**Hand-operated needle valve for high-purity chemicals**

**Who needs it and why**
- Builders of wet benches and chemical supply cabinets set small flows of ultrapure water, acids and bases by hand.
- The setting must stay put for months, and the valve must not contaminate the liquid.

**Fits**
- Inline, between two 1/2 inch PFA tubes (12.7 mm outside, 9.5 mm inside), joined on site. The fitter must be able to tell by hand when a joint is tight.
- Flat, level panel with two M4 screws 39 mm apart, across the tube line.

**Line conditions (fixed)**
- Up to 7 bar; lines are proof tested at 10 bar with valves in place. No vacuum.
- Liquid at 10 to 80 °C: ultrapure water, HF, HCl, H2SO4, NH4OH, H2O2.
- Acid fumes outside, ambient up to 40 °C.

**Targets**
- At least 2 l/min of water at 1 bar drop when fully open; shuts off fully.
- Adjustment spread over three turns or more; anticlockwise opens.
- At most 0.6 N·m at the knob to shut at 7 bar.
- A locked setting resists 0.3 N·m on the knob, and locking does not shift it.
- A strong hand, 2 N·m at either end of travel, causes no outward leak.
- No metal or rubber touches the liquid, and the flow path drains.
- A failed seal shows itself outside before anyone opens the valve.
- At most 105 mm long, 55 mm wide and 115 mm high, without tubes.
- At most 200 g.

**Business**
- 10,000 a year.
- Factory cost at most €45. Processes and suppliers are open.

# The design

**What the flow asks of the needle**

At 1 bar drop water leaves an opening at about 14 m/s. With a discharge coefficient of 0.7, 2 l/min needs 3.4 mm² of open area.

A flat disc over a 4 mm orifice gives that at only 0.3 mm of lift, less than half a turn of a fine thread. That fails the three turns. So a tapered needle stays in the orifice over the whole stroke. It narrows from 3.85 to 3.15 mm over 2.8 mm. At full lift it is 3.2 mm thick at the orifice's edge, which leaves 4.5 mm², or about 2.7 l/min.

Shut-off needs its own surface. Above the taper a 120° cone closes on a matching seat, 4 to 7.5 mm across.

**Keeping the liquid away from the drive**

A sliding stem with packing would put a rubbing seal in the liquid. A bellows would work, but every fold is another pocket to turn and to rinse. I choose a diaphragm in one piece with the needle, turned from PTFE, so there is no joint between them.

The web is an arch, 0.4 mm thick at its crown, between walls 8 and 17 mm across. Its inside corners have 1.7 mm radii, four times the web's thickness. It is turned in a mid-stroke shape, so it rolls 1.5 mm down and 1.1 mm up instead of 2.6 mm one way.

A lip 0.1 mm oversize seals in an 18.2 mm bore of the body, and line pressure pushes it outward. PTFE creeps, so a 1.5 mm O-ring, squeezed by 0.4 mm, keeps the rim on its ledge from the dry side. A 1.5 mm vent in the bonnet shows a torn diaphragm as a drip. A 1 mm weep hole, drilled through the body's wall beside the O-ring, does the same for a leak past the lip.

**Turning a knob without twisting the web**

The needle must not rotate, or it would wring the web. The stem turns but stays at one height. Its M10 x 0.75 left-hand thread moves a slider that two keys hold against turning. The travel of 2.6 mm takes 3.5 turns; a 1.5 mm pitch would take under two.

The thrust to overcome just before the seat closes:
- 7 bar on the web's mean diameter of 12.5 mm: 86 N
- return spring: about 53 N
- web, at an estimated 25 N/mm over 1.5 mm: 38 N

That is about 180 N. At friction 0.2 the thread costs 1.2 N·mm per newton and the thrust collar 1.4, so the knob needs 0.47 N·m. The spring pushes the same way as line pressure, which takes up the play in thread and collar.

**Where a strong hand goes**

At 2 N·m the stem thrusts with about 760 N. The needle stops on its seat, so the seat can be tightened as it beds in. The slider lands on the holding ring 0.5 mm further down, and the ring stands on a shoulder of the body. Crushing of the seat therefore has a limit. When opening, the slider stops against the stem's collar, and the thrust stays inside those two pieces.

**Locking without disturbing the setting**

A jam nut against the knob would drag it round. Instead a lock ring on the bonnet's neck rises when turned clockwise and lifts a brake ring, which is keyed to the neck and so cannot turn. Its cone, 20° to the axis, wedges into six lands inside the knob.

This needs a knob at constant height. The lock ring travels only 1 mm, and a knob rising 2.6 mm with the needle would leave it behind. Nesting the brake inside the knob's skirt also saves 8 mm of height.

**Body, shell and the cost aim**

The body carries seat, chamber and ports. Milling it from PFA bar would take a block of about 115 g, most of it lost as chips of a costly resin. At 10,000 a year and €45 I mould it, then bore the recess and seat and ream the orifice. Moulded PFA alone would not hold the diaphragm's 0.1 mm fits. The chamber's floor lies just above the outlet's lower edge, so that liquid runs toward the tube. From there the bore only widens, to 8.1 mm at the sleeve and 8.3 mm at the sleeve's nose.

PFA creeps too much to hold small M3 threads under lasting load. Four M3 screws on a 22 mm square pass through bonnet and body into steel nuts in the base. Running them through the body's corners keeps the body 28 mm square and the nuts close in.

Bonnet and base are moulded PVDF, which stands the fumes. They hold at least 15 cm³; stainless steel would add some 90 g and break the mass limit. Knob, cap, lock ring and holding ring are moulded PP. Slider and stem are turned, the slider because its solid nose is too thick to mould well.

**Joining the tube by hand**

A flared tube needs heat and skill on site. Here a moulded PFA sleeve is pressed into the tube and swells it. The union nut drives the sleeve's 1.6 mm tongue into a 1.5 mm groove in the port and squeezes the tube on the sleeve's bulge. A loose gauge ring behind the nut stops turning when the nut is made up. Its pips then crush, which leaves 0.5 mm for retightening.

**Bought parts**

Screws, nuts, flat and spring washers are stainless, and the O-ring is FKM. All are on the dry side. Plugs and a cap cover the screw heads, and pressed-in lids the nuts. The vent lets fumes reach the spring, so the spring, which is coiled for this valve, is PTFE coated.

**Order of assembly**

1. Press the nuts into the base, close each pocket with its lid, and set the body on the base.
2. Stack O-ring, holding ring and spring on the diaphragm, and screw the slider into its hub.
3. Run in the stem, slide the bonnet over, and lower the group into the body.
4. Tighten the four screws crosswise to 0.15 N·m, and again after the plastics settle. Press in the plugs.
5. Fit lock ring, brake ring, knob, knob screw and cap.
6. Test pressure, seat and flow, then snap on the gauge rings. Sleeves and nuts wait for the site: each nut goes over its tube, the sleeve into the tube, and the nut drives it home.

**Check against the brief**

- **Tubes and panel:** met; 12.7 x 9.5 mm tube, 4.5 mm holes at 39 mm.
- **Tight joint felt by hand:** to be tested.
- **Flow:** 2.7 l/min calculated; to be tested.
- **Turns:** met, 3.5 against three, and anticlockwise opens. The weak spot is near shut: the first eighth of a turn already opens about 1 mm², so flows under about 0.6 l/min at 1 bar are hard to set. That stays open: the needle's 3.85 mm root must fit the 4 mm orifice more closely, and the buyer has to name the smallest flow.
- **Knob torque and shut-off:** 0.47 N·m calculated to reach the seat. At 0.6 N·m, with the outlet vented, about 107 N remains on 32 mm² of seat, or 3.4 MPa. Friction and tightness are to be tested.
- **Locked knob:** 0.3 N·m on the lock ring gives about 59 N of lift and 0.45 N·m of hold. The brake ring's tabs are 0.2 mm narrower than their keyways, and in that play locking would drag the knob by about a degree. Thin ribs on the tabs fill it. They are drawn to the keyways' width, and their grooves in the mould are deepened after the first samples until the ribs just crush, at the cost of some drag. The hold, the shift on locking, and whether the ring still comes free of the knob are to be tested. So is the hold left after months, as lock ring, brake ring and knob creep.
- **2 N·m abuse:** missed for now. A new seat takes the blow first and will deform. The holding ring's 1.6 mm throat then sees about 9 MPa, which is high for hot PP. The stem lifts the bonnet with 760 N and line pressure at the rim adds about 100 N. With the O-ring's own push that uses up nearly all of the screws' 1,000 N of preload, which will also relax. The knob must therefore drive the stem through a clutch, which adds a part. Slipping at about 0.8 N·m, it cuts the thrust to 305 N, or to 585 N if friction is only 0.1. How it fits between knob and stem, whether the relaxed preload holds that thrust, and whether it can free a drive jammed at either end, have to be worked out.
- **7 bar, 10 bar proof, 80 °C:** to be tested. Proof pressure lifts with about 260 N. Across the web's 4.5 mm span, 7 bar pulls its 0.4 mm crown with about 4 MPa. Its creep at 80 °C has to be worked out, and the web thickened if it stretches too far. Web life at 80 °C needs a cycling test.
- **Wetted materials:** met; PFA and PTFE only. Cleaning after machining has yet to be specified, and particles and residues in the rinse water measured.
- **Fumes:** to be tested. The steel nuts sit in pockets under the base, where the panel alone would be a poor shield. Corroded nuts would free the bonnet under pressure, so an LDPE lid is pressed into each pocket, and the panel keeps it there. It is hollow over the screw's end, with 0.7 mm to spare, since a screw can be 0.5 mm over length.
- **Draining:** met, but for clinging drops. A sleeve's nose fits inside the tube and leaves a bore of 8.3 mm; behind it, a port as wide as the tube's 9.5 mm would hold a puddle 0.6 mm deep. So port and sleeve meet at 8.1 mm. Above the panel, the chamber's floor lies at 12.1 mm, and the outlet's lower edge at 11.9 mm where it leaves the chamber, 11.75 mm at the sleeve and 11.65 mm at the nose. The inlet passage, at 12.05 mm or more, falls to its own tube in the same way. The 8 mm deep groove under the web can hold air and rinses slowest.
- **Visible failure:** to be tested. The vent shows a torn diaphragm. At 7 bar a large tear would spray acid from it, so the vent needs a guard or drain, which isn't in the model yet. A slider driven down onto the holding ring would shut off the way there, so a 1.5 mm notch runs across the ring's top. A leak past the lip is kept from the vent by the O-ring, and without the weep hole it would have to creep out between body and bonnet.
- **Size:** met; 92.5 mm long with one nut a turn slack, 48 mm wide, 101.8 mm high at every setting, against 105, 55 and 115 mm.
- **Mass:** met, about 153 g of the 200 g allowed.
- **Cost:** not costed. Moulding the body and shell, and using standard fasteners, serve it. Quotes for parts, moulds and assembly must show whether €45 is kept.

The model that follows has no clutch yet, and no guard or drain at the vent. I hold back its release until it has both.

design.py (build123d, millimetres) builds the pieces and their assembly, and ends with product, the parts list, where each made piece names the folder of its shop programs. Its other words: bodies: what moves as one, the first standing still; joins: how the copies of a body hold; joints: a tree, each at 0 in the pose drawn; after: joints that move first; holds_by: the pair that keeps a setting, or hand, or load; flexible: thin and springy; stops: copies that meet at the end of a range; couples: gears, screws, belts and cables; followers: pushed along until they touch; springs: their two ends; order: each copy with the way it comes from, and how far; show: about six seconds of the product at work; stands: false if it is held, hung or bolted down; mounted: what a wall, door or bench holds; comes_out: pulls right out; yearly: how many are made in a year; spec: the ratings, loads, sizes and flows of such a product.

FILE: design.py
from math import cos, hypot, radians, tan

from build123d import *


DRAFT, PLAY, GRIP = 0.6, 0.3, 0.2  # degrees; running play and interference of mouldings, on the diameter
CLOSE, SEAL_GRIP = 0.1, 0.1  # play of what centres the needle, and interference of sealing lips, on the diameter
SLOPE = tan(radians(DRAFT))
UP = (Align.CENTER, Align.CENTER, Align.MIN)
SIDES = INLET, OUTLET = -1, 1

# Screws ISO 4762 M3, tightened to 0.15 N m; nuts ISO 4032, washers ISO 7089 and ISO 7092, spring washers DIN 7980
SCREW_D, SCREW_PITCH, SCREW_HOLE, SCREW_SQUARE = 3, 0.5, 3.4, 22
BONNET_SCREW_L, SCREW_SEAT, NUT_AF, NUT_H, NUT_SEAT = 40, 39.8, 5.5, 2.4, 4
KNOB_SCREW_L, TAP_DEPTH, DRILL_DEPTH, WASHER_T, SPRING_WASHER_T = 12, 8.5, 10, 0.5, 1

# Base
BASE_W, BASE_L, BASE_T, BASE_R = 29.4, 48, 5, 5
POST_D, POST_TOP, CRADLE_X, CRADLE_T = 6, 10, 11.5, 4
RIB_W, RIB_T, RIB_Y, RIB_TOP, RIB_TAPER = 6.5, 2.4, 13.1, 17.5, 1.5
MOUNT_SPAN, MOUNT_HOLE = 39, 4.5  # ISO 273 holes for M4
BASE_RIM, BASE_RELIEF = 2.5, 1.5
LID_Z, LID_H, LID_T = 0.1, 1.3, 0.5

# Body
BODY_W, BLOCK_Z, BODY_TOP = 28, 22, 30
BOWL_D, BOWL_Z, BOWL_R = 23.5, 7.8, 6.5
PORT_Z, PORT_D, COLLAR_D, COLLAR_X, COLLAR_RIM = 15.8, 15.2, 25, 16.2, 1.5
TUBE_OD, TUBE_ID = 12.7, 9.5  # 1/2 inch PFA tube
PORT_THREAD, PORT_PITCH, PORT_END, LAND_D = 20, 1.5, 36, 20.8  # M20 x 1.5
SOCKET_D, SOCKET_X, LIP_D, TONGUE_L = 15.2, 23, 12.2, 2.5
WATERWAY_D = 8.1  # where port and sleeve meet; the bore widens from chamber to tube, so that it drains
SHOULDER_D, SHOULDER_Z, RECESS_D, LEDGE_Z, CHAMBER_D, SEAL_D, SEAL_L = 26, 28, 23.5, 24, 17, 18.2, 1.5
ORIFICE, ORIFICE_Z, SEAT_D, SEAT_ANGLE, HUMP_D = 4, 18.3, 7.5, 30, 9.5
INLET_D, INLET_Z, FLOOR_Z = 4.5, 14.3, 12.1
CORING_D, CORING_X, CORING_Y, CORING_TOP = 2.6, 11.4, 7.1, 21.5
SEAT_SLOPE = tan(radians(SEAT_ANGLE)) / 2  # rise for each mm of diameter
SEAT_Z, SEAL_Z = ORIFICE_Z + (SEAT_D - ORIFICE) * SEAT_SLOPE, LEDGE_Z - SEAL_L

# Fittings
GAUGE_D, GAUGE_X, GAUGE_T, GAUGE_EDGE = 27.5, 19, 4, 0.3
UNION_L, UNION_D, UNION_ROOT, UNION_SKIRT, UNION_SHOULDER = 22, 27.4, 24.8, 2.5, 5.5
UNION_RIBS, UNION_RIB_W, UNION_THREAD_L = 20, 2.2, 14
PIP_D, PIP_H, CATCH_AF, CATCH_T = 1.2, 0.5, 20.1, 1.2
SLEEVE_FLANGE, SHANK_D, BULGE_D, BULGE_Z, ENTRY_D, ENTRY_ANGLE = 7, 12.2, 13.6, 16.5, 9.3, 25
TUBE_GAP, TUBE_LEAD_IN = 1, 0.6  # the stretched tube wall, 1.2 to 1.4 thick, is squeezed to the gap
ENTRY_SLOPE = 2 * tan(radians(ENTRY_ANGLE))
SLEEVE_L = BULGE_Z + (BULGE_D - ENTRY_D) / ENTRY_SLOPE
LAND_END = GAUGE_X + GAUGE_T
TIGHT_X = LAND_END + PIP_H
UNION_X = {INLET: TIGHT_X + PORT_PITCH, OUTLET: TIGHT_X}

# Bonnet
BONNET_W, FLANGE_T, BOSS_TOP, TIE_W, NECK_D, NECK_TOP = 30.4, 2, 51.5, 5, 23, 63.5
NECK_THREAD, NECK_PITCH, ROOF_Z, ROOF_TOP, BEARING_TOP = 22, 1, 70, 73.5, 78  # M22 x 1 left-hand
VENT_D, VENT_Z, WEEP_D = 1.5, 41, 1
PLUG_D, PLUG_L, PLUG_HEAD, PLUG_RISE = 6.4, 4, 7.5, 1.3

# Lock ring, knob and cap
LOCK_D, LOCK_Z = 27.5, 62.5
LOCK_TOP, LOCK_TRAVEL, END_FLOAT = 70, 1, 0.2
BRAKE_Z, BRAKE_TOP, BRAKE_ANGLE, TAB_SPAN = 71.2, 75, 20, 19.3
BRAKE_SLOPE = 2 * tan(radians(BRAKE_ANGLE))
KNOB_D, KNOB_Z, KNOB_TOP, KNOB_BAND, KNOB_TAPER = 34, 67, 98.5, 4, 1
FLUTES, FLUTE_R, FLUTE_DEPTH, KNOB_ANGLE = 6, 8, 1.8, 35
HUB_D, HUB_AF, KNOB_WALL, WELL_D, WELL_Z, DECK_T = 16, 13, 3, 7.5, 93, 4
CAP_AF, CAP_T = 18, 3.3
ARM_X, ARM_W, ARM_T, BARB = 8.7, 4, 1, 0.45

# Drive, set two turns open, where the diaphragm's web is unstrained
LEAD, TURNS, SET_TURNS = 0.75, 3.5, 2  # M10 x 0.75 left-hand
FOLLOW_UP = 0.5  # the needle closes on its seat, and can follow it this far before the slider meets the holding ring
NEEDLE_D, TAPER_D, TIP_D, TAPER_L = 8, 3.85, 3.15, 2.8  # the taper meters over the whole stroke, up to Cv 0.18
HUB_TOP, WEB_TOP, ROLL_R, ROOT_T, WEB_T = 28.5, 31, 1.7, 0.5, 0.4  # the web thickens from its crown toward hub and rim
RIM_TOP, RIM_LAND, RIM_SQUEEZE = 25.2, 21.5, 0.1
O_RING_BORE, CORD_D, CORD_SQUEEZE = 19.5, 1.5, 0.4
STUD_D, STUD_PITCH, STUD_L, STUD_HOLE, RUN_OUT = 4, 0.7, 5.8, 7.6, 1.1  # M4
COUNTERBORE_D, COUNTERBORE_L = 4.3, 1.4  # clears the stud's run-out, so that the hub seats on the slider's shoulder
SPIGOT_D, POCKET_D, NOSE_D, BARREL_D, BORE_Z = 18, 11.2, 6.9, 14, 51.5
SPRING_D, WIRE_D, COILS, FREE_L, SPRING_Z, SPRING_TOP = 10.6, 1.3, 5, 20.5, 33.5, 47
GUIDE_D, KEY_D, KEY_W, KEY_PLAY, KEY_Z, KEY_L = 16.5, 19.6, 4, 0.2, 50, 6
DRIVE_D, STEM_D, STEM_Z, STEM_TOP, STEM_AF = 10, 12, 54.5, 90, 9
RELIEF_D, RELIEF_Z, THRUST_D, THRUST_Z = 8.8, 63.5, 16, 65.5
DROP, RISE = LEAD * SET_TURNS, LEAD * (TURNS - SET_TURNS)
SLIDER_TOP, STOP_Z = THRUST_Z - RISE, SPRING_TOP - DROP - FOLLOW_UP
CONE_Z, CONE_TOP = (ORIFICE_Z + DROP + (d - ORIFICE) * SEAT_SLOPE for d in (TAPER_D, NEEDLE_D))
TIP_Z, CROWN_Z = CONE_Z - TAPER_L, WEB_TOP - WEB_T
RIM_D, ROLL_D, ROOT_D = RECESS_D - CLOSE, CHAMBER_D + 2 * ROOT_T, NEEDLE_D - 2 * ROOT_T
RING_FOOT, RING_ROOF = RIM_TOP + CORD_D - CORD_SQUEEZE, WEB_TOP + 0.8
SPIGOT_Z = BODY_TOP + (RECESS_D - SPIGOT_D) / 2


def corners(z=0):
    """The places of the four bonnet screws."""
    return [Pos(Z=z) * place for place in GridLocations(SCREW_SQUARE, SCREW_SQUARE, 2, 2).local_locations]


def port(side, x=0):
    """A place on the port axis, with Z pointing out of that port."""
    return Location((side * x, 0, PORT_Z), (0, side * 90, 0))


def section(*points):
    """Half section of a round piece, from (diameter, height) or (diameter, height, corner radius)."""
    face = Face(Wire.make_polygon([(d / 2, 0, z) for d, z, *_ in points]))
    for d, z, radius in (point for point in points if len(point) == 3):
        face = face.fillet_2d(radius, face.vertices().sort_by_distance((d / 2, 0, z))[:1])
    return face


def screw_holes(mouth, end):
    """The four cored screw holes, which narrow from the height mouth to the height end."""
    wide = SCREW_HOLE + 2 * SLOPE * abs(end - mouth)
    hole = Solid.revolve(section((0, mouth), (wide, mouth), (SCREW_HOLE, end), (0, end)), 360, Axis.Z)
    return [place * hole for place in corners()]


def make_base():
    with BuildPart() as base:
        with BuildSketch():
            RectangleRounded(BASE_W, BASE_L, BASE_R)
        extrude(amount=BASE_T, taper=DRAFT)
        fillet(base.edges().group_by(Axis.Z)[-1], 0.4)
        with BuildSketch(Plane.XY.offset(BASE_T)):  # posts, and cradles under the ports
            with Locations(corners()):
                Circle(POST_D / 2)
            with GridLocations(2 * CRADLE_X, 0, 2, 1):
                Rectangle(CRADLE_T, SCREW_SQUARE)
        extrude(amount=POST_TOP - BASE_T, taper=DRAFT)
        with Locations(port(OUTLET)):
            Cylinder(PORT_D / 2 + PLAY, BASE_W, mode=Mode.SUBTRACT)
        with BuildSketch(Plane.XY.offset(BASE_T)):  # ribs beside the bowl
            with GridLocations(0, 2 * RIB_Y, 1, 2):
                RectangleRounded(RIB_W, RIB_T, 0.6)
        extrude(amount=RIB_TOP - BASE_T, taper=RIB_TAPER)
        fillet(base.edges(Select.LAST).group_by(Axis.Z)[0], 0.5)
        with BuildSketch():  # the underside bears on its rim and bosses
            RectangleRounded(BASE_W - 2 * BASE_RIM, BASE_L - 2 * BASE_RIM, BASE_R - BASE_RIM)
            with Locations(corners()):
                Circle(NUT_AF / 2 + 2, mode=Mode.SUBTRACT)
            with GridLocations(0, MOUNT_SPAN, 1, 2):
                Circle(MOUNT_HOLE / 2 + 2, mode=Mode.SUBTRACT)
        extrude(amount=BASE_RELIEF, taper=1, mode=Mode.SUBTRACT)
        with BuildSketch(Plane.XY.offset(NUT_SEAT)):  # pockets, which narrow to grip the nuts
            with Locations(corners()):
                RegularPolygon((NUT_AF - 0.1) / 2, 6, major_radius=False, rotation=30)
        extrude(amount=-NUT_SEAT, taper=-1.5, mode=Mode.SUBTRACT)
        add(screw_holes(POST_TOP, NUT_SEAT), mode=Mode.SUBTRACT)
        with GridLocations(0, MOUNT_SPAN, 1, 2):
            Hole(MOUNT_HOLE / 2)
    return base.part


def make_lid():  # closes a nut's pocket against fumes; hollow over the screw's end
    with BuildPart() as lid:
        with BuildSketch():
            RegularPolygon((NUT_AF + GRIP) / 2, 6, major_radius=False)
        extrude(amount=LID_H, taper=1.5)
        with BuildSketch(Plane.XY.offset(LID_T)):
            Circle(SCREW_D / 2 + 0.5)
        extrude(amount=LID_H - LID_T, mode=Mode.SUBTRACT)
    return lid.part


def port_bore(side):  # waterway, lip, sealing groove and socket
    groove = SOCKET_X - TONGUE_L - 0.3
    end = CHAMBER_D / 2 + 2 if side == INLET else HUMP_D / 2 + 0.5
    with BuildPart() as bore:
        revolve(section((0, end), (WATERWAY_D - 2 * SLOPE * (SOCKET_X - end), end), (WATERWAY_D, SOCKET_X),
                        (LIP_D - 0.6, SOCKET_X), (LIP_D, SOCKET_X - 0.5), (LIP_D, groove), (SOCKET_D, groove),
                        (SOCKET_D, SOCKET_X - 0.5), (SOCKET_D + SEAL_GRIP, SOCKET_X), (SOCKET_D + 0.4, PORT_END - 0.5),
                        (SOCKET_D + 1, PORT_END), (0, PORT_END)))
        if side == INLET:  # runs on under the seat
            with Locations((INLET_Z - PORT_Z, 0, -INLET_D / 2)):
                Cone(INLET_D / 2 - 0.15, INLET_D / 2, end + INLET_D / 2, align=UP)
    return port(side) * bore.part


def make_body(stock=0):
    """With stock, the moulding before its recess and seat are bored."""
    bores = [port_bore(side) for side in SIDES]
    land = GAUGE_X + CATCH_T + PLAY
    if stock:
        recess = [(CHAMBER_D + 0.1, LEDGE_Z + stock), (RECESS_D - 2 * stock - 0.1, LEDGE_Z + stock),
                  (RECESS_D - 2 * stock + 0.1, BODY_TOP)]
    else:
        recess = [(SEAL_D, SEAL_Z - 0.3), (SEAL_D, LEDGE_Z - 0.3), (SEAL_D + 0.3, LEDGE_Z), (RECESS_D, LEDGE_Z),
                  (RECESS_D, SHOULDER_Z), (SHOULDER_D, SHOULDER_Z), (SHOULDER_D, BODY_TOP)]
    with BuildPart() as body:
        with BuildSketch(Plane.XZ):  # block on two legs
            Rectangle(BODY_W + 2 * SLOPE * BODY_W / 2, BODY_TOP + 1, align=UP[1:])
            Rectangle(SCREW_SQUARE - POST_D - 0.4, BLOCK_Z, align=UP[1:], mode=Mode.SUBTRACT)
        extrude(amount=BODY_W / 2, both=True, taper=DRAFT)
        split(bisect_by=Plane.XY.offset(POST_TOP))
        split(bisect_by=Plane.XY.offset(BODY_TOP), keep=Keep.BOTTOM)
        fillet(body.edges().filter_by(Axis.Z).sort_by(lambda edge: edge.center().length)[-4:], POST_D / 2)
        revolve(section((0, BOWL_Z), (BOWL_D, BOWL_Z + 0.2, BOWL_R), (BOWL_D, BODY_TOP), (0, BODY_TOP)))
        for side in SIDES:  # neck, collar, groove and land for the gauge ring, thread
            revolve(port(side) * section(
                (0, 0), (PORT_D, 0), (PORT_D, COLLAR_X, 0.5), (COLLAR_D - 4, COLLAR_X), (COLLAR_D, GAUGE_X - COLLAR_RIM),
                (COLLAR_D, GAUGE_X), (CATCH_AF - PLAY, GAUGE_X), (CATCH_AF - PLAY, land), (LAND_D, land),
                (LAND_D, LAND_END - 1), (PORT_THREAD, LAND_END),
                (PORT_THREAD, PORT_END - 0.8), (PORT_THREAD - 1.6, PORT_END), (0, PORT_END)), Axis(port(side)))
        # Chamber, bore for the diaphragm's lip, ledge for its rim, shoulder for the holding ring
        revolve(section((0, FLOOR_Z), (CHAMBER_D - 0.2, FLOOR_Z, 2), (CHAMBER_D, SEAL_Z - 0.7), *recess, (0, BODY_TOP)),
                mode=Mode.SUBTRACT)
        with BuildSketch(Plane.XY.offset(FLOOR_Z)):  # hump over the inlet
            SlotCenterPoint((-CHAMBER_D / 4, 0), (0, 0), HUMP_D)
        extrude(amount=SEAT_Z - FLOOR_Z, taper=DRAFT)
        add(bores, mode=Mode.SUBTRACT)
        with Locations((0, 0, SEAT_Z)):  # orifice and conical seat
            CounterSinkHole(ORIFICE / 2 - stock, SEAT_D / 2 - 2 * stock, SEAT_Z - INLET_Z, 180 - 2 * SEAT_ANGLE)
        for mouth in (BODY_TOP, POST_TOP):
            add(screw_holes(mouth, BLOCK_Z), mode=Mode.SUBTRACT)
        with BuildSketch(Plane.XY.offset(POST_TOP)):  # coring in the legs
            with GridLocations(2 * CORING_X, 2 * CORING_Y, 2, 2):
                Circle(CORING_D / 2)
        extrude(amount=CORING_TOP - POST_TOP, taper=1.5, mode=Mode.SUBTRACT)
        if not stock:
            with BuildSketch(Plane.XZ):  # weep hole beside the O-ring, on the vent's side
                with Locations((0, (RIM_TOP + RING_FOOT) / 2)):
                    Circle(WEEP_D / 2)
            extrude(amount=-BODY_W, mode=Mode.SUBTRACT)
    return body.part


def make_gauge_ring():
    bore = LAND_D + 2 * PLAY
    with BuildPart() as ring:
        revolve(section((bore, 0), (GAUGE_D, 0), (GAUGE_D - 0.1, GAUGE_T), (bore + 0.1, GAUGE_T)))
        chamfer(ring.edges().filter_by(GeomType.CIRCLE).sort_by(SortBy.RADIUS)[-2:], GAUGE_EDGE)
        with BuildSketch():  # two catches; the ring springs oval to pass them over the land
            Circle(bore / 2 + 1)
            Rectangle(GAUGE_D, CATCH_AF, mode=Mode.SUBTRACT)
        extrude(amount=CATCH_T)
        with BuildSketch(Plane.XY.offset(GAUGE_T)):  # the nut is made up when it meets these pips; retightening crushes them
            with PolarLocations((bore + PIP_D + 0.2) / 2, 4, start_angle=45):
                Circle(PIP_D / 2)
        extrude(amount=PIP_H, taper=10)
    return ring.part


def make_union_nut():
    swollen, bore = BULGE_D + TUBE_OD - TUBE_ID, TUBE_OD + PLAY  # room for the tube over the sleeve's bulge, and beyond it
    edge = SOCKET_X + BULGE_Z - TIGHT_X + (BULGE_D + 2 * TUBE_GAP / cos(radians(ENTRY_ANGLE)) - bore) / ENTRY_SLOPE
    with BuildPart() as rib:
        with BuildSketch(Plane.XY.offset(UNION_SHOULDER)):
            with Locations((-UNION_ROOT / 2, 0)):
                Rectangle(6, UNION_RIB_W)
        extrude(amount=UNION_L, both=True, taper=DRAFT)
        revolve(section((0, UNION_SKIRT - 1.5), (UNION_ROOT - 1.5, UNION_SKIRT - 1.5), (UNION_D, UNION_SHOULDER - 0.4, 2),
                        (UNION_D - 0.8, UNION_L, 1), (0, UNION_L)), mode=Mode.INTERSECT)
    with BuildPart() as nut:
        revolve(section((0, 0), (UNION_ROOT - 0.2, 0, 0.7), (UNION_ROOT, UNION_SHOULDER), (UNION_ROOT - 0.4, UNION_L, 1.4), (0, UNION_L)))
        with PolarLocations(0, UNION_RIBS):
            add(rib.part)
        # Thread, and the cone that clamps the tube on the flank of the sleeve's bulge and ends in a gripping edge
        revolve(section((0, 0), (PORT_THREAD + 1, 0), (PORT_THREAD, 0.5), (PORT_THREAD, UNION_THREAD_L),
                        (swollen, edge - (swollen - bore) / ENTRY_SLOPE), (bore, edge),
                        (bore, UNION_L - TUBE_LEAD_IN), (TUBE_OD + 1.2, UNION_L), (0, UNION_L)), mode=Mode.SUBTRACT)
        # Coring in the thick end
        revolve(section((bore + 4.5, UNION_L), (bore + 5, edge + 0.5, 0.4), (UNION_ROOT - 4.5, edge + 0.5, 0.4), (UNION_ROOT - 4, UNION_L)),
                mode=Mode.SUBTRACT)
    return nut.part


def make_sleeve():  # tongue, flange, shank, bulge, and a nose that enters the tube's bore
    inside, outside = LIP_D - SEAL_GRIP, SOCKET_D + SEAL_GRIP
    with BuildPart() as sleeve:
        revolve(section((WATERWAY_D, 0), (inside, 0), (inside, 0.6 - TONGUE_L), (LIP_D + 0.2, -TONGUE_L),
                        (SOCKET_D - 0.2, -TONGUE_L), (outside, 0.6 - TONGUE_L), (outside, 0),
                        (outside - 0.2, SLEEVE_FLANGE), (SHANK_D, SLEEVE_FLANGE), (SHANK_D, PORT_END - SOCKET_X, 2),
                        (BULGE_D, BULGE_Z, 2), (ENTRY_D, SLEEVE_L), (ENTRY_D - 1, SLEEVE_L)))
    return sleeve.part


def make_diaphragm():
    lip, collar = SEAL_D + SEAL_GRIP, RING_FOOT + RIM_SQUEEZE
    with BuildPart() as diaphragm:
        # Metering taper, seating cone, sealing lip and land, rim under the O-ring, collar that the holding ring clamps
        revolve(section((0, TIP_Z), (TIP_D, TIP_Z), (TAPER_D, CONE_Z), (NEEDLE_D, CONE_TOP), (NEEDLE_D, SEAL_Z),
                        (lip - 0.3, SEAL_Z), (lip, SEAL_Z + 0.4), (lip, LEDGE_Z), (RIM_LAND, LEDGE_Z), (RIM_D, LEDGE_Z + 0.2),
                        (RIM_D, RIM_TOP), (O_RING_BORE, RIM_TOP), (O_RING_BORE, collar), (ROLL_D, collar),
                        (ROLL_D, WEB_TOP, ROLL_R + ROOT_T), (ROOT_D, WEB_TOP, ROLL_R + ROOT_T), (ROOT_D, HUB_TOP), (0, HUB_TOP)))
        # The ring groove on the wet side leaves the web as an arch, which rolls with the stroke
        revolve(section((NEEDLE_D, SEAL_Z), (NEEDLE_D, CROWN_Z, ROLL_R), (CHAMBER_D, CROWN_Z, ROLL_R), (CHAMBER_D, SEAL_Z)),
                mode=Mode.SUBTRACT)
        with Locations((0, 0, HUB_TOP)):
            CounterBoreHole((STUD_D - STUD_PITCH) / 2, STUD_D / 2, STUD_HOLE - RUN_OUT, STUD_HOLE)
            Hole(COUNTERBORE_D / 2, COUNTERBORE_L)
    return diaphragm.part


def make_o_ring():  # on the dry side; keeps the rim pressed on its ledge as the PTFE creeps
    with BuildPart() as ring:
        Torus((O_RING_BORE + CORD_D) / 2, CORD_D / 2)
    return ring.part


def make_holding_ring():
    flange, guide = SHOULDER_D - PLAY, NOSE_D + CLOSE
    with BuildPart() as ring:
        # Skirt, and flange on the body's shoulder; spigot with the spring's pocket, guide for the nose, vault behind the web
        revolve(section((ROLL_D + CLOSE + 0.05, RING_FOOT, 0.15), (RIM_D - 0.05, RING_FOOT), (RIM_D, SHOULDER_Z), (flange - 0.1, SHOULDER_Z),
                        (flange, BODY_TOP), (RECESS_D, BODY_TOP), (SPIGOT_D, SPIGOT_Z), (SPIGOT_D - 0.4, STOP_Z),
                        (POCKET_D + 0.3, STOP_Z), (POCKET_D, SPRING_Z, 0.3), (guide + 0.1, SPRING_Z), (guide, RING_ROOF),
                        (ROLL_D + 0.05, RING_ROOF, ROLL_R + ROOT_T)))
        with BuildSketch(Plane.XY.offset(RING_ROOF)):  # vent notch
            with Locations((0, guide / 2)):
                Circle(VENT_D / 2)
        extrude(amount=SPRING_Z - RING_ROOF, taper=-1, mode=Mode.SUBTRACT)
        with BuildSketch(Plane.XY.offset(STOP_Z)):  # notch across the top, so that the slider cannot shut off the vent
            Rectangle(VENT_D, SPIGOT_D)
        extrude(amount=-VENT_D, mode=Mode.SUBTRACT)
    return ring.part


def make_spring():  # keeps thread and thrust collar loaded upward, as the line pressure does
    with BuildPart() as spring:
        Cylinder(SPRING_D / 2, SPRING_TOP - SPRING_Z, align=UP)
        Hole(SPRING_D / 2 - WIRE_D)
    return spring.part


def make_slider():  # turned from rod, since its solid nose is too thick to mould
    tip = HUB_TOP - STUD_L
    with BuildPart() as slider:
        # Stud, nose with a flat shoulder on the needle, spring seat and guide, barrel that meets the stem's collar when fully open
        revolve(section((0, tip), (STUD_D - 0.8, tip), (STUD_D, tip + 0.4), (STUD_D, HUB_TOP), (NOSE_D, HUB_TOP, 0.15),
                        (NOSE_D, SPRING_TOP), (GUIDE_D, SPRING_TOP), (GUIDE_D, KEY_Z), (BARREL_D, KEY_Z),
                        (BARREL_D, SLIDER_TOP), (0, SLIDER_TOP)))
        with BuildSketch(Plane.XY.offset(KEY_Z)) as keys:  # two keys against turning
            Rectangle(KEY_D, KEY_W)
            Circle(KEY_D / 2, mode=Mode.INTERSECT)
            Circle(BARREL_D / 2)
            fillet(keys.vertices().sort_by_distance((0, 0, 0))[:4], 1.5)
        extrude(amount=KEY_L)
        with Locations((0, 0, SLIDER_TOP)):
            CounterBoreHole((DRIVE_D - LEAD) / 2, DRIVE_D / 2, SLIDER_TOP - BORE_Z - 1.2, SLIDER_TOP - BORE_Z)
    return slider.part


def make_stem():
    with BuildPart() as stem:
        # Thread, relief, thrust collar, journal
        revolve(section((0, STEM_Z), (DRIVE_D - 1.2, STEM_Z), (DRIVE_D, STEM_Z + 0.6), (DRIVE_D, RELIEF_Z), (RELIEF_D, RELIEF_Z),
                        (RELIEF_D, THRUST_Z), (THRUST_D, THRUST_Z), (THRUST_D, ROOF_Z - 0.2), (THRUST_D - 0.4, ROOF_Z),
                        (STEM_D, ROOF_Z, 0.2), (STEM_D, STEM_TOP - 0.4), (STEM_D - 0.8, STEM_TOP), (0, STEM_TOP)))
        with BuildSketch(Plane.XY.offset(BEARING_TOP)):  # square for the knob
            Circle(THRUST_D / 2)
            Rectangle(STEM_AF, STEM_AF, mode=Mode.SUBTRACT)
        extrude(amount=STEM_TOP - BEARING_TOP, mode=Mode.SUBTRACT)
        with Locations((0, 0, STEM_TOP)):
            CounterBoreHole((SCREW_D - SCREW_PITCH) / 2, SCREW_D / 2, TAP_DEPTH, DRILL_DEPTH)
    return stem.part


def make_bonnet():
    deck = BODY_TOP + FLANGE_T
    boss_r = (BONNET_W - SCREW_SQUARE) / 2
    with BuildPart() as bonnet:
        with BuildSketch(Plane.XY.offset(BODY_TOP)):  # flange
            RectangleRounded(BONNET_W + 0.2, BONNET_W + 0.2, boss_r + 0.1)
        extrude(amount=FLANGE_T, taper=DRAFT)
        with BuildSketch(Plane.XY.offset(deck)):  # screw bosses
            with Locations(corners()):
                Circle(boss_r)
        extrude(amount=BOSS_TOP - deck, taper=DRAFT)
        fillet(bonnet.edges().group_by(Axis.Z)[-1], 0.3)
        with BuildSketch(Plane.XY.offset(deck)):  # webs from the bosses to the neck
            for angle in (45, -45):
                Rectangle(hypot(SCREW_SQUARE, SCREW_SQUARE), TIE_W, rotation=angle)
        extrude(amount=BOSS_TOP - deck - 0.4, taper=DRAFT)
        revolve(section((0, deck), (NECK_D + 2 * SLOPE * (NECK_TOP - deck), deck), (NECK_D, NECK_TOP), (NECK_THREAD, NECK_TOP),
                        (NECK_THREAD, ROOF_TOP - 0.7), (NECK_THREAD - 1.4, ROOF_TOP), (HUB_D + 0.2, ROOF_TOP, 1),
                        (HUB_D, BEARING_TOP), (0, BEARING_TOP)))
        # Seat for the ring's spigot, bore, roof, bearing for the stem
        revolve(section((0, BODY_TOP), (RECESS_D + PLAY, BODY_TOP), (SPIGOT_D + CLOSE, SPIGOT_Z + 0.2), (SPIGOT_D + CLOSE - 0.4, STOP_Z + 0.5),
                        (GUIDE_D + PLAY + 0.1, SPRING_TOP), (THRUST_D + PLAY, ROOF_Z, 0.3), (STEM_D + PLAY + 0.1, ROOF_Z),
                        (STEM_D + PLAY - 0.1, BEARING_TOP), (0, BEARING_TOP)), mode=Mode.SUBTRACT)
        with BuildSketch(Plane.XY.offset(BODY_TOP)):  # keyways for the slider, open at the mouth
            widening = KEY_PLAY + 2 * SLOPE * (KEY_Z + KEY_L - BODY_TOP)
            Rectangle(KEY_W + widening, KEY_D + widening)
        extrude(amount=KEY_Z + KEY_L + RISE + 1 - BODY_TOP, taper=DRAFT, mode=Mode.SUBTRACT)
        with BuildSketch(Plane.XY.offset(ROOF_TOP)):  # keyways for the brake ring
            Rectangle(KEY_W + KEY_PLAY, NECK_D)
            Rectangle(NECK_D, TAB_SPAN - PLAY, mode=Mode.SUBTRACT)
        extrude(amount=LOCK_TOP - LOCK_TRAVEL - PLAY - ROOF_TOP, mode=Mode.SUBTRACT)
        with BuildSketch(Plane.XY.offset(BOSS_TOP)):  # wells for screw heads and plugs
            with Locations(corners()):
                Circle(PLUG_D / 2)
        extrude(amount=SCREW_SEAT - BOSS_TOP, taper=DRAFT, mode=Mode.SUBTRACT)
        add(screw_holes(BODY_TOP, SCREW_SEAT), mode=Mode.SUBTRACT)
        with BuildSketch(Plane.XZ):  # vent
            with Locations((0, VENT_Z)):
                Circle(VENT_D / 2)
        extrude(amount=-BONNET_W / 2, mode=Mode.SUBTRACT)
    return bonnet.part


def make_plug():
    with BuildPart() as plug:
        with BuildSketch(Plane.XZ):  # domed head
            with BuildLine():
                Polyline((0, PLUG_RISE), (0, 0), (PLUG_HEAD / 2, 0), (PLUG_HEAD / 2, 0.5))
                TangentArc((0, PLUG_RISE), (PLUG_HEAD / 2, 0.5), tangent=(1, 0))
            make_face()
        revolve()
        # Hollow shank with a barb ring
        revolve(section((PLUG_D - 2.2, 0), (PLUG_D, 0), (PLUG_D - 0.1, 2 - PLUG_L), (PLUG_D - 0.05 + GRIP, 1.6 - PLUG_L),
                        (PLUG_D - 0.05 + GRIP, 1.2 - PLUG_L), (PLUG_D - 0.4, -PLUG_L), (PLUG_D - 2.1, -PLUG_L)))
    return plug.part


def make_lock_ring():  # turned clockwise, it rises and presses the brake ring into the knob
    step = NECK_TOP + LOCK_TRAVEL
    with BuildPart() as ring:
        revolve(section((NECK_D + 0.4, LOCK_Z), (LOCK_D - 0.2, LOCK_Z, 0.5), (LOCK_D, LOCK_TOP), (NECK_THREAD, LOCK_TOP),
                        (NECK_THREAD, step), (NECK_D + 0.3, step)))
    return ring.part


def make_brake_ring():  # keyed to the neck, so that knob and lock ring cannot turn each other
    with BuildPart() as ring:
        revolve(section((NECK_THREAD + PLAY, LOCK_TOP), (LOCK_D, LOCK_TOP), (LOCK_D, BRAKE_Z),
                        (LOCK_D - BRAKE_SLOPE * (BRAKE_TOP - BRAKE_Z), BRAKE_TOP), (NECK_THREAD + PLAY + 0.1, BRAKE_TOP)))
        with BuildSketch(Plane.XY.offset(LOCK_TOP)):  # two tabs
            Rectangle(KEY_W, NECK_D)
            Rectangle(NECK_D, TAB_SPAN, mode=Mode.SUBTRACT)
            with GridLocations(0, TAB_SPAN + 0.7, 1, 2):  # thin ribs that take up the play in the keyways
                Rectangle(KEY_W + KEY_PLAY, 0.4)
        extrude(amount=3)
    return ring.part


def make_knob():
    deck, hub = KNOB_TOP - DECK_T, BEARING_TOP + END_FLOAT
    flute_centre = KNOB_D / 2 - FLUTE_DEPTH + FLUTE_R
    with BuildPart() as knob:
        with BuildSketch(Plane.XY.offset(KNOB_Z)):
            Circle(KNOB_D / 2)
        extrude(amount=KNOB_TOP - KNOB_Z, taper=KNOB_TAPER)
        with BuildSketch(Plane.XY.offset(KNOB_Z + KNOB_BAND)):  # flutes
            with PolarLocations(flute_centre, FLUTES):
                Circle(FLUTE_R)
        extrude(amount=KNOB_TOP - KNOB_Z, taper=-KNOB_TAPER, mode=Mode.SUBTRACT)
        fillet(knob.edges().filter_by_position(Axis.Z, KNOB_Z + 2 * KNOB_BAND, deck), 2)
        fillet(knob.faces().sort_by(Axis.Z)[-1].edges(), 1.2)
        with BuildSketch(Plane.XY.offset(LOCK_TOP)):  # mouth round the lock ring
            Circle(KNOB_D / 2 - KNOB_WALL)
        extrude(amount=KNOB_Z - LOCK_TOP, taper=-KNOB_TAPER, mode=Mode.SUBTRACT)
        with BuildSketch(Plane.XY.offset(LOCK_TOP)):  # coring
            Circle(KNOB_D / 2 - KNOB_WALL)
            with PolarLocations(flute_centre, FLUTES):
                Circle(FLUTE_R + KNOB_WALL, mode=Mode.SUBTRACT)
        extrude(amount=deck - LOCK_TOP, taper=KNOB_TAPER, mode=Mode.SUBTRACT)
        # Conical seat for the brake ring, in the backs of the flutes
        revolve(section((0, LOCK_TOP), (KNOB_D - 2 * KNOB_WALL, LOCK_TOP), (LOCK_D + BRAKE_SLOPE * 0.6, BRAKE_Z - 0.6),
                        (LOCK_D - BRAKE_SLOPE * (hub - BRAKE_Z), hub), (0, hub)), mode=Mode.SUBTRACT)
        with BuildSketch(Plane.XY.offset(hub)):  # hub
            Circle(HUB_D / 2)
            Rectangle(HUB_AF, HUB_AF, mode=Mode.INTERSECT)
        extrude(amount=deck - hub, taper=-DRAFT)
        fillet(knob.faces().filter_by(Plane.XY).sort_by(Axis.Z)[-2].inner_wires()[0].edges(), 0.3)
        with BuildSketch(Plane.XY.offset(hub)):  # socket for the stem's square
            Circle((STEM_D + PLAY) / 2)
            Rectangle(STEM_AF + PLAY, STEM_AF + PLAY, mode=Mode.INTERSECT)
        extrude(amount=STEM_TOP - hub, taper=DRAFT, mode=Mode.SUBTRACT)
        with Locations((0, 0, WELL_Z)):  # screw well
            Cone(WELL_D / 2, WELL_D / 2 + 0.2, KNOB_TOP - WELL_Z, align=UP, mode=Mode.SUBTRACT)
            Hole(SCREW_HOLE / 2)
        with BuildSketch(Plane.XY.offset(deck)):  # windows for the cap's arms
            with PolarLocations(ARM_X, 2):
                Rectangle(ARM_T + BARB + PLAY, ARM_W + PLAY, align=(Align.MAX, Align.CENTER))
        extrude(amount=DECK_T, taper=-1, mode=Mode.SUBTRACT)
    return knob.part


def make_cap():
    with BuildPart() as cap:
        with BuildSketch():
            RegularPolygon(CAP_AF / 2, 6, major_radius=False)
        extrude(amount=CAP_T, taper=1)
        fillet(cap.edges() - cap.edges().group_by(Axis.Z)[0], 0.3)
        with BuildSketch(Plane.XZ):  # snap arms with a lead-in, and a 45 degree ramp to pull the cap off
            with Locations((ARM_X, -DECK_T)):
                Polygon((0, DECK_T), (-ARM_T, DECK_T), (0.1 - ARM_T, -2), (-0.2, -2), (BARB, -0.7), (BARB, -BARB), (0, 0), align=None)
            mirror(about=Plane.YZ)
        extrude(amount=ARM_W / 2, both=True)
    return cap.part


def make_screw(length):
    with BuildPart() as screw:
        Cylinder(5.5 / 2, SCREW_D, align=UP)
        with Locations((0, 0, -length)):
            Cylinder(SCREW_D / 2, length, align=UP)
        with BuildSketch(Plane.XY.offset(SCREW_D)):
            RegularPolygon(2.5 / 2, 6, major_radius=False)
        extrude(amount=-1.6, mode=Mode.SUBTRACT)
    return screw.part


def make_washer(bore, outside, thickness):
    with BuildPart() as washer:
        Cylinder(outside / 2, thickness, align=UP)
        Hole(bore / 2)
    return washer.part


def make_nut():
    with BuildPart() as nut:
        with BuildSketch():
            RegularPolygon(NUT_AF / 2, 6, major_radius=False)
        extrude(amount=NUT_H)
        Hole(SCREW_D / 2)
    return nut.part


if __name__ == "__main__":
    gauge_ring, sleeve, union_nut = make_gauge_ring(), make_sleeve(), make_union_nut()
    screw, nut, lid, plug = make_screw(BONNET_SCREW_L), make_nut(), make_lid(), make_plug()
    spring_washer = make_washer(3.1, 5.6, SPRING_WASHER_T)
    small_washer = make_washer(3.2, 6, WASHER_T)
    assembly = Compound(children=[
        Location() * make_base(),  # Base-1
        Location() * make_body(),  # Body-1
        Location() * make_diaphragm(),  # Diaphragm-1
        Pos(Z=(RIM_TOP + RING_FOOT) / 2) * make_o_ring(),  # O-ring-1
        Location() * make_holding_ring(),  # Holding ring-1
        Pos(Z=SPRING_Z) * make_spring(),  # Spring-1
        Rot(Z=90) * make_slider(),  # Slider-1
        Rot(Z=KNOB_ANGLE) * make_stem(),  # Stem-1
        Location() * make_bonnet(),  # Bonnet-1
        Location() * make_lock_ring(),  # Lock ring-1
        Location() * make_brake_ring(),  # Brake ring-1
        Rot(Z=KNOB_ANGLE) * make_knob(),  # Knob-1
        Pos(Z=WELL_Z) * make_washer(3.2, 7, WASHER_T),  # Washer-1
        Pos(Z=WELL_Z + WASHER_T + SPRING_WASHER_T) * make_screw(KNOB_SCREW_L),  # Knob screw-1
        Pos(Z=KNOB_TOP) * Rot(Z=KNOB_ANGLE) * make_cap(),  # Cap-1
        *[place * small_washer for place in corners(SCREW_SEAT)],  # Small washer
        *[place * spring_washer for place in (*corners(SCREW_SEAT + WASHER_T), Pos(Z=WELL_Z + WASHER_T))],  # Spring washer
        *[place * screw for place in corners(SCREW_SEAT + WASHER_T + SPRING_WASHER_T)],  # Bonnet screw
        *[place * Rot(Z=30) * nut for place in corners(NUT_SEAT - NUT_H)],  # Nut
        *[place * Rot(Z=30) * lid for place in corners(LID_Z)],  # Lid
        *[place * plug for place in corners(BOSS_TOP)],  # Plug
        *[port(side, GAUGE_X) * gauge_ring for side in SIDES],  # Gauge ring
        *[port(side, SOCKET_X) * sleeve for side in SIDES],  # Sleeve
        *[port(side, UNION_X[side]) * union_nut for side in SIDES],  # Union nut
    ])


def thread(male, d, pitch, start, end, place=Location()):
    ends = [[round(v, 3) for v in (place * Pos(Z=z)).position] for z in (start, end)]
    return {"male": male, "d": d, "pitch": pitch, "from": ends[0], "to": ends[1]}


def copies(piece, count):
    return [f"{piece}-{n + 1}" for n in range(count)]


WHITE, MILKY = "#dcdedb plastic", "#d6dcda plastic"
STAINLESS = {"material": "stainless steel 316", "finish": "stainless steel"}
ABOVE, BELOW = [0, 0, 1], [0, 0, -1]
UPRIGHT = {"on": "frame", "at": [0, 0, 0], "axis": ABOVE}
SHUT, OPEN, UNLOCKED = -360 * SET_TURNS, 360 * (TURNS - SET_TURNS), 360 * LOCK_TRAVEL / NECK_PITCH
NUT_RANGE = {side: [360 * (end - x) / PORT_PITCH for end in (TIGHT_X, PORT_END)] for side, x in UNION_X.items()}
PORTS = [(1, INLET, "inlet nut"), (2, OUTLET, "outlet nut")]
product = {
    "name": "PFA manual needle valve",
    "yearly": 10000,
    "pieces": {
        "Base": {"folder": "base", "material": "PVDF", "finish": WHITE},
        "Body": {"folder": "body", "material": "PFA", "finish": "milky clear white plastic",
                 "threads": [thread(True, PORT_THREAD, PORT_PITCH, PORT_END, LAND_END, port(side)) for side in SIDES]},
        # Only the diaphragm's web is flexible; needle and rim are stiff
        "Diaphragm": {"folder": "diaphragm", "material": "PTFE", "finish": "white plastic", "flexible": True,
                      "threads": [thread(False, STUD_D, STUD_PITCH, HUB_TOP - COUNTERBORE_L, HUB_TOP - STUD_HOLE + RUN_OUT)]},
        "O-ring": {"bought": f"ORING {O_RING_BORE}x{CORD_D}", "material": "rubber FKM", "finish": "#2f86d0 rubber"},
        "Holding ring": {"folder": "holding_ring", "material": "PP", "finish": "#2f86d0 plastic"},
        "Slider": {"folder": "slider", "material": "PVDF", "finish": WHITE,
                   "threads": [thread(True, STUD_D, STUD_PITCH, HUB_TOP - STUD_L, HUB_TOP - RUN_OUT),
                               thread(False, DRIVE_D, LEAD, SLIDER_TOP, BORE_Z + 1.2) | {"left": True}]},
        "Spring": {"folder": "spring", "material": "stainless steel 304", "finish": "grey plastic"},  # PTFE coat
        "Stem": {"folder": "stem", "material": "PCTFE", "finish": WHITE,
                 "threads": [thread(True, DRIVE_D, LEAD, STEM_Z, RELIEF_Z) | {"left": True},
                             thread(False, SCREW_D, SCREW_PITCH, STEM_TOP, STEM_TOP - TAP_DEPTH)]},
        "Bonnet": {"folder": "bonnet", "material": "PVDF", "finish": "#cfd2c8 plastic",
                   "threads": [thread(True, NECK_THREAD, NECK_PITCH, ROOF_TOP, NECK_TOP) | {"left": True}]},
        "Lock ring": {"folder": "lock_ring", "material": "PP", "finish": WHITE,
                      "threads": [thread(False, NECK_THREAD, NECK_PITCH, NECK_TOP + LOCK_TRAVEL, LOCK_TOP) | {"left": True}]},
        "Brake ring": {"folder": "brake_ring", "material": "PVDF", "finish": WHITE},
        "Knob": {"folder": "knob", "material": "PP", "finish": WHITE},
        "Cap": {"folder": "cap", "material": "PP", "finish": "#f5283c plastic"},
        "Plug": {"folder": "plug", "material": "LDPE", "finish": "#e2d6ae plastic"},
        "Lid": {"folder": "lid", "material": "LDPE", "finish": WHITE},
        "Gauge ring": {"folder": "gauge_ring", "material": "ETFE", "finish": MILKY},
        "Sleeve": {"folder": "sleeve", "material": "PFA", "finish": MILKY},
        "Union nut": {"folder": "union_nut", "material": "PFA", "finish": MILKY,
                      "threads": [thread(False, PORT_THREAD, PORT_PITCH, 0, UNION_THREAD_L)]},
        "Bonnet screw": {"bought": f"ISO4762 M3x{BONNET_SCREW_L}", **STAINLESS},
        "Knob screw": {"bought": f"ISO4762 M3x{KNOB_SCREW_L}", **STAINLESS},
        "Nut": {"bought": "ISO4032 M3", **STAINLESS},
        "Washer": {"bought": "ISO7089 M3", **STAINLESS},
        "Small washer": {"bought": "plain washer ISO 7092 size 3", **STAINLESS},
        "Spring washer": {"bought": "spring lock washer DIN 7980 size 3", **STAINLESS},
    },
    "bodies": {"frame": ["Base-1"], "knob": ["Stem-1", "Knob-1", "Washer-1", "Spring washer-5", "Knob screw-1", "Cap-1"],
               "needle": ["Slider-1", "Diaphragm-1"], "lock ring": ["Lock ring-1"], "brake ring": ["Brake ring-1"],
               **{name: [f"Union nut-{n}"] for n, side, name in PORTS}},
    "joins": [["Cap-1", "Knob-1", "snap"],
              *[[plug, "Bonnet-1", "press"] for plug in copies("Plug", 4)], *[[nut, "Base-1", "press"] for nut in copies("Nut", 4)],
              *[[lid, "Base-1", "press"] for lid in copies("Lid", 4)],
              *[[ring, "Body-1", "snap"] for ring in copies("Gauge ring", 2)],
              *[[sleeve, "Body-1", "press"] for sleeve in copies("Sleeve", 2)]],
    "joints": [
        {"name": "lock", "type": "screw", "moves": "lock ring", **UPRIGHT, "pitch": -NECK_PITCH, "range": [0, UNLOCKED]},
        {"name": "brake", "type": "slide", "moves": "brake ring", **UPRIGHT, "range": [-LOCK_TRAVEL, 0]},
        # Any slackening of the lock ring frees the knob, not only the whole turn
        {"name": "knob", "type": "hinge", "moves": "knob", **UPRIGHT, "range": [SHUT, OPEN],
         "after": {"lock": UNLOCKED}, "holds_by": ["Brake ring-1", "Knob-1"]},
        {"name": "needle", "type": "slide", "moves": "needle", **UPRIGHT, "range": [-DROP, RISE]},
        *[{"name": name, "type": "screw", "moves": name, "on": "frame", "at": [0, 0, PORT_Z], "axis": [side, 0, 0],
           "pitch": PORT_PITCH, "range": NUT_RANGE[side], "comes_out": True} for n, side, name in PORTS],
    ],
    "couples": [{"follows": "needle", "drive": "knob", "ratio": LEAD / 360, "between": ["Slider-1", "Stem-1"], "left": True}],
    "followers": [{"joint": "brake", "between": ["Brake ring-1", "Lock ring-1"], "toward": -1}],
    # The diaphragm's web springs back toward its turned shape, with about 25 N a mm
    "springs": [{"copy": "Diaphragm-1", "from": ["frame", [0, 0, RIM_TOP]], "to": ["needle", [0, 0, CONE_Z]]},
                {"copy": "Spring-1", "from": ["frame", [0, 0, SPRING_Z]], "to": ["needle", [0, 0, SPRING_TOP]]}],
    "stops": [{"joint": "needle", "at": -DROP, "between": ["Diaphragm-1", "Body-1"]},
              {"joint": "needle", "at": RISE, "between": ["Slider-1", "Stem-1"]},
              {"joint": "brake", "at": 0, "between": ["Brake ring-1", "Knob-1"]},
              {"joint": "lock", "at": 0, "between": ["Lock ring-1", "Brake ring-1"]},
              {"joint": "lock", "at": UNLOCKED, "between": ["Lock ring-1", "Bonnet-1"]},
              *[{"joint": name, "at": NUT_RANGE[side][0], "between": [f"Union nut-{n}", f"Gauge ring-{n}"]} for n, side, name in PORTS]],
    "order": [
        {"put": ["Base-1"]},
        {"put": copies("Nut", 4), "from": BELOW, "travel": 10},
        {"put": copies("Lid", 4), "from": BELOW, "travel": 15},
        {"put": ["Body-1"], "from": ABOVE, "travel": 20},
        # Threaded pieces are screwed on, not pushed
        {"group": "drive", "steps": [{"put": ["Diaphragm-1"]}, *[
            {"put": [copy], "from": ABOVE, "travel": 15 + 10 * k}
            for k, copy in enumerate(("O-ring-1", "Holding ring-1", "Spring-1", "Slider-1", "Stem-1", "Bonnet-1"))]]},
        {"put": ["@drive"], "from": ABOVE, "travel": 20},
        {"put": copies("Small washer", 4), "from": ABOVE, "travel": 70},
        {"put": copies("Spring washer", 4), "from": ABOVE, "travel": 75},
        {"put": copies("Bonnet screw", 4), "from": ABOVE, "travel": 80},
        {"put": copies("Plug", 4), "from": ABOVE, "travel": 85},
        *[{"put": [copy], "from": ABOVE, "travel": 85 + 10 * k}
          for k, copy in enumerate(("Lock ring-1", "Brake ring-1", "Knob-1", "Washer-1", "Spring washer-5", "Knob screw-1", "Cap-1"))],
        # On site each sleeve is pressed into its tube first, and the nut then drives it home; the tubes are left out
        *[{"put": [f"{piece}-{n}"], "from": [side, 0, 0], "travel": 20 + 12 * k}
          for n, side, name in PORTS for k, piece in enumerate(("Gauge ring", "Sleeve", "Union nut"))],
    ],
    "show": [{"move": {"lock": UNLOCKED}, "seconds": 0.7}, {"move": {"knob": SHUT}, "seconds": 1.8},
             {"move": {"knob": OPEN}, "seconds": 2.4}, {"move": {"knob": 0}, "seconds": 0.7}, {"move": {"lock": 0}, "seconds": 0.7}],
    "stands": False,
    "mounted": ["Base-1"],
    "spec": {
        "size": [sum(UNION_X.values()) + 2 * UNION_L, BASE_L, KNOB_TOP + CAP_T], "grams": 153, "bar": 7, "range_c": [10, 80],
        "wetted": ["Body-1", "Diaphragm-1", *copies("Sleeve", 2)],
        "meets": ["ultrapure water", "HF", "HCl", "H2SO4", "NH4OH", "H2O2"],
        "mates": [*[[f"Union nut-{n}", "sleeve fitting 1/2 inch", [side * (UNION_X[side] + UNION_L), 0, PORT_Z], [side, 0, 0]]
                    for n, side, name in PORTS], ["Base-1", f"holes {MOUNT_SPAN}"]],
        "flows": [{"of": "water", "bar": 7, "in": [-SOCKET_X, 0, PORT_Z], "out": [SOCKET_X, 0, PORT_Z],
                   "open": {"knob": OPEN}, "shut": {"knob": SHUT}}],
        "loads": [{"in": "Body-1", "bar": 10}, {"joint": "knob", "newton_metres": 2}],
        "work": [{"drive": "knob", "by": "hand", "out": "needle", "travel": LEAD * TURNS, "newtons": 180}],
    },
}
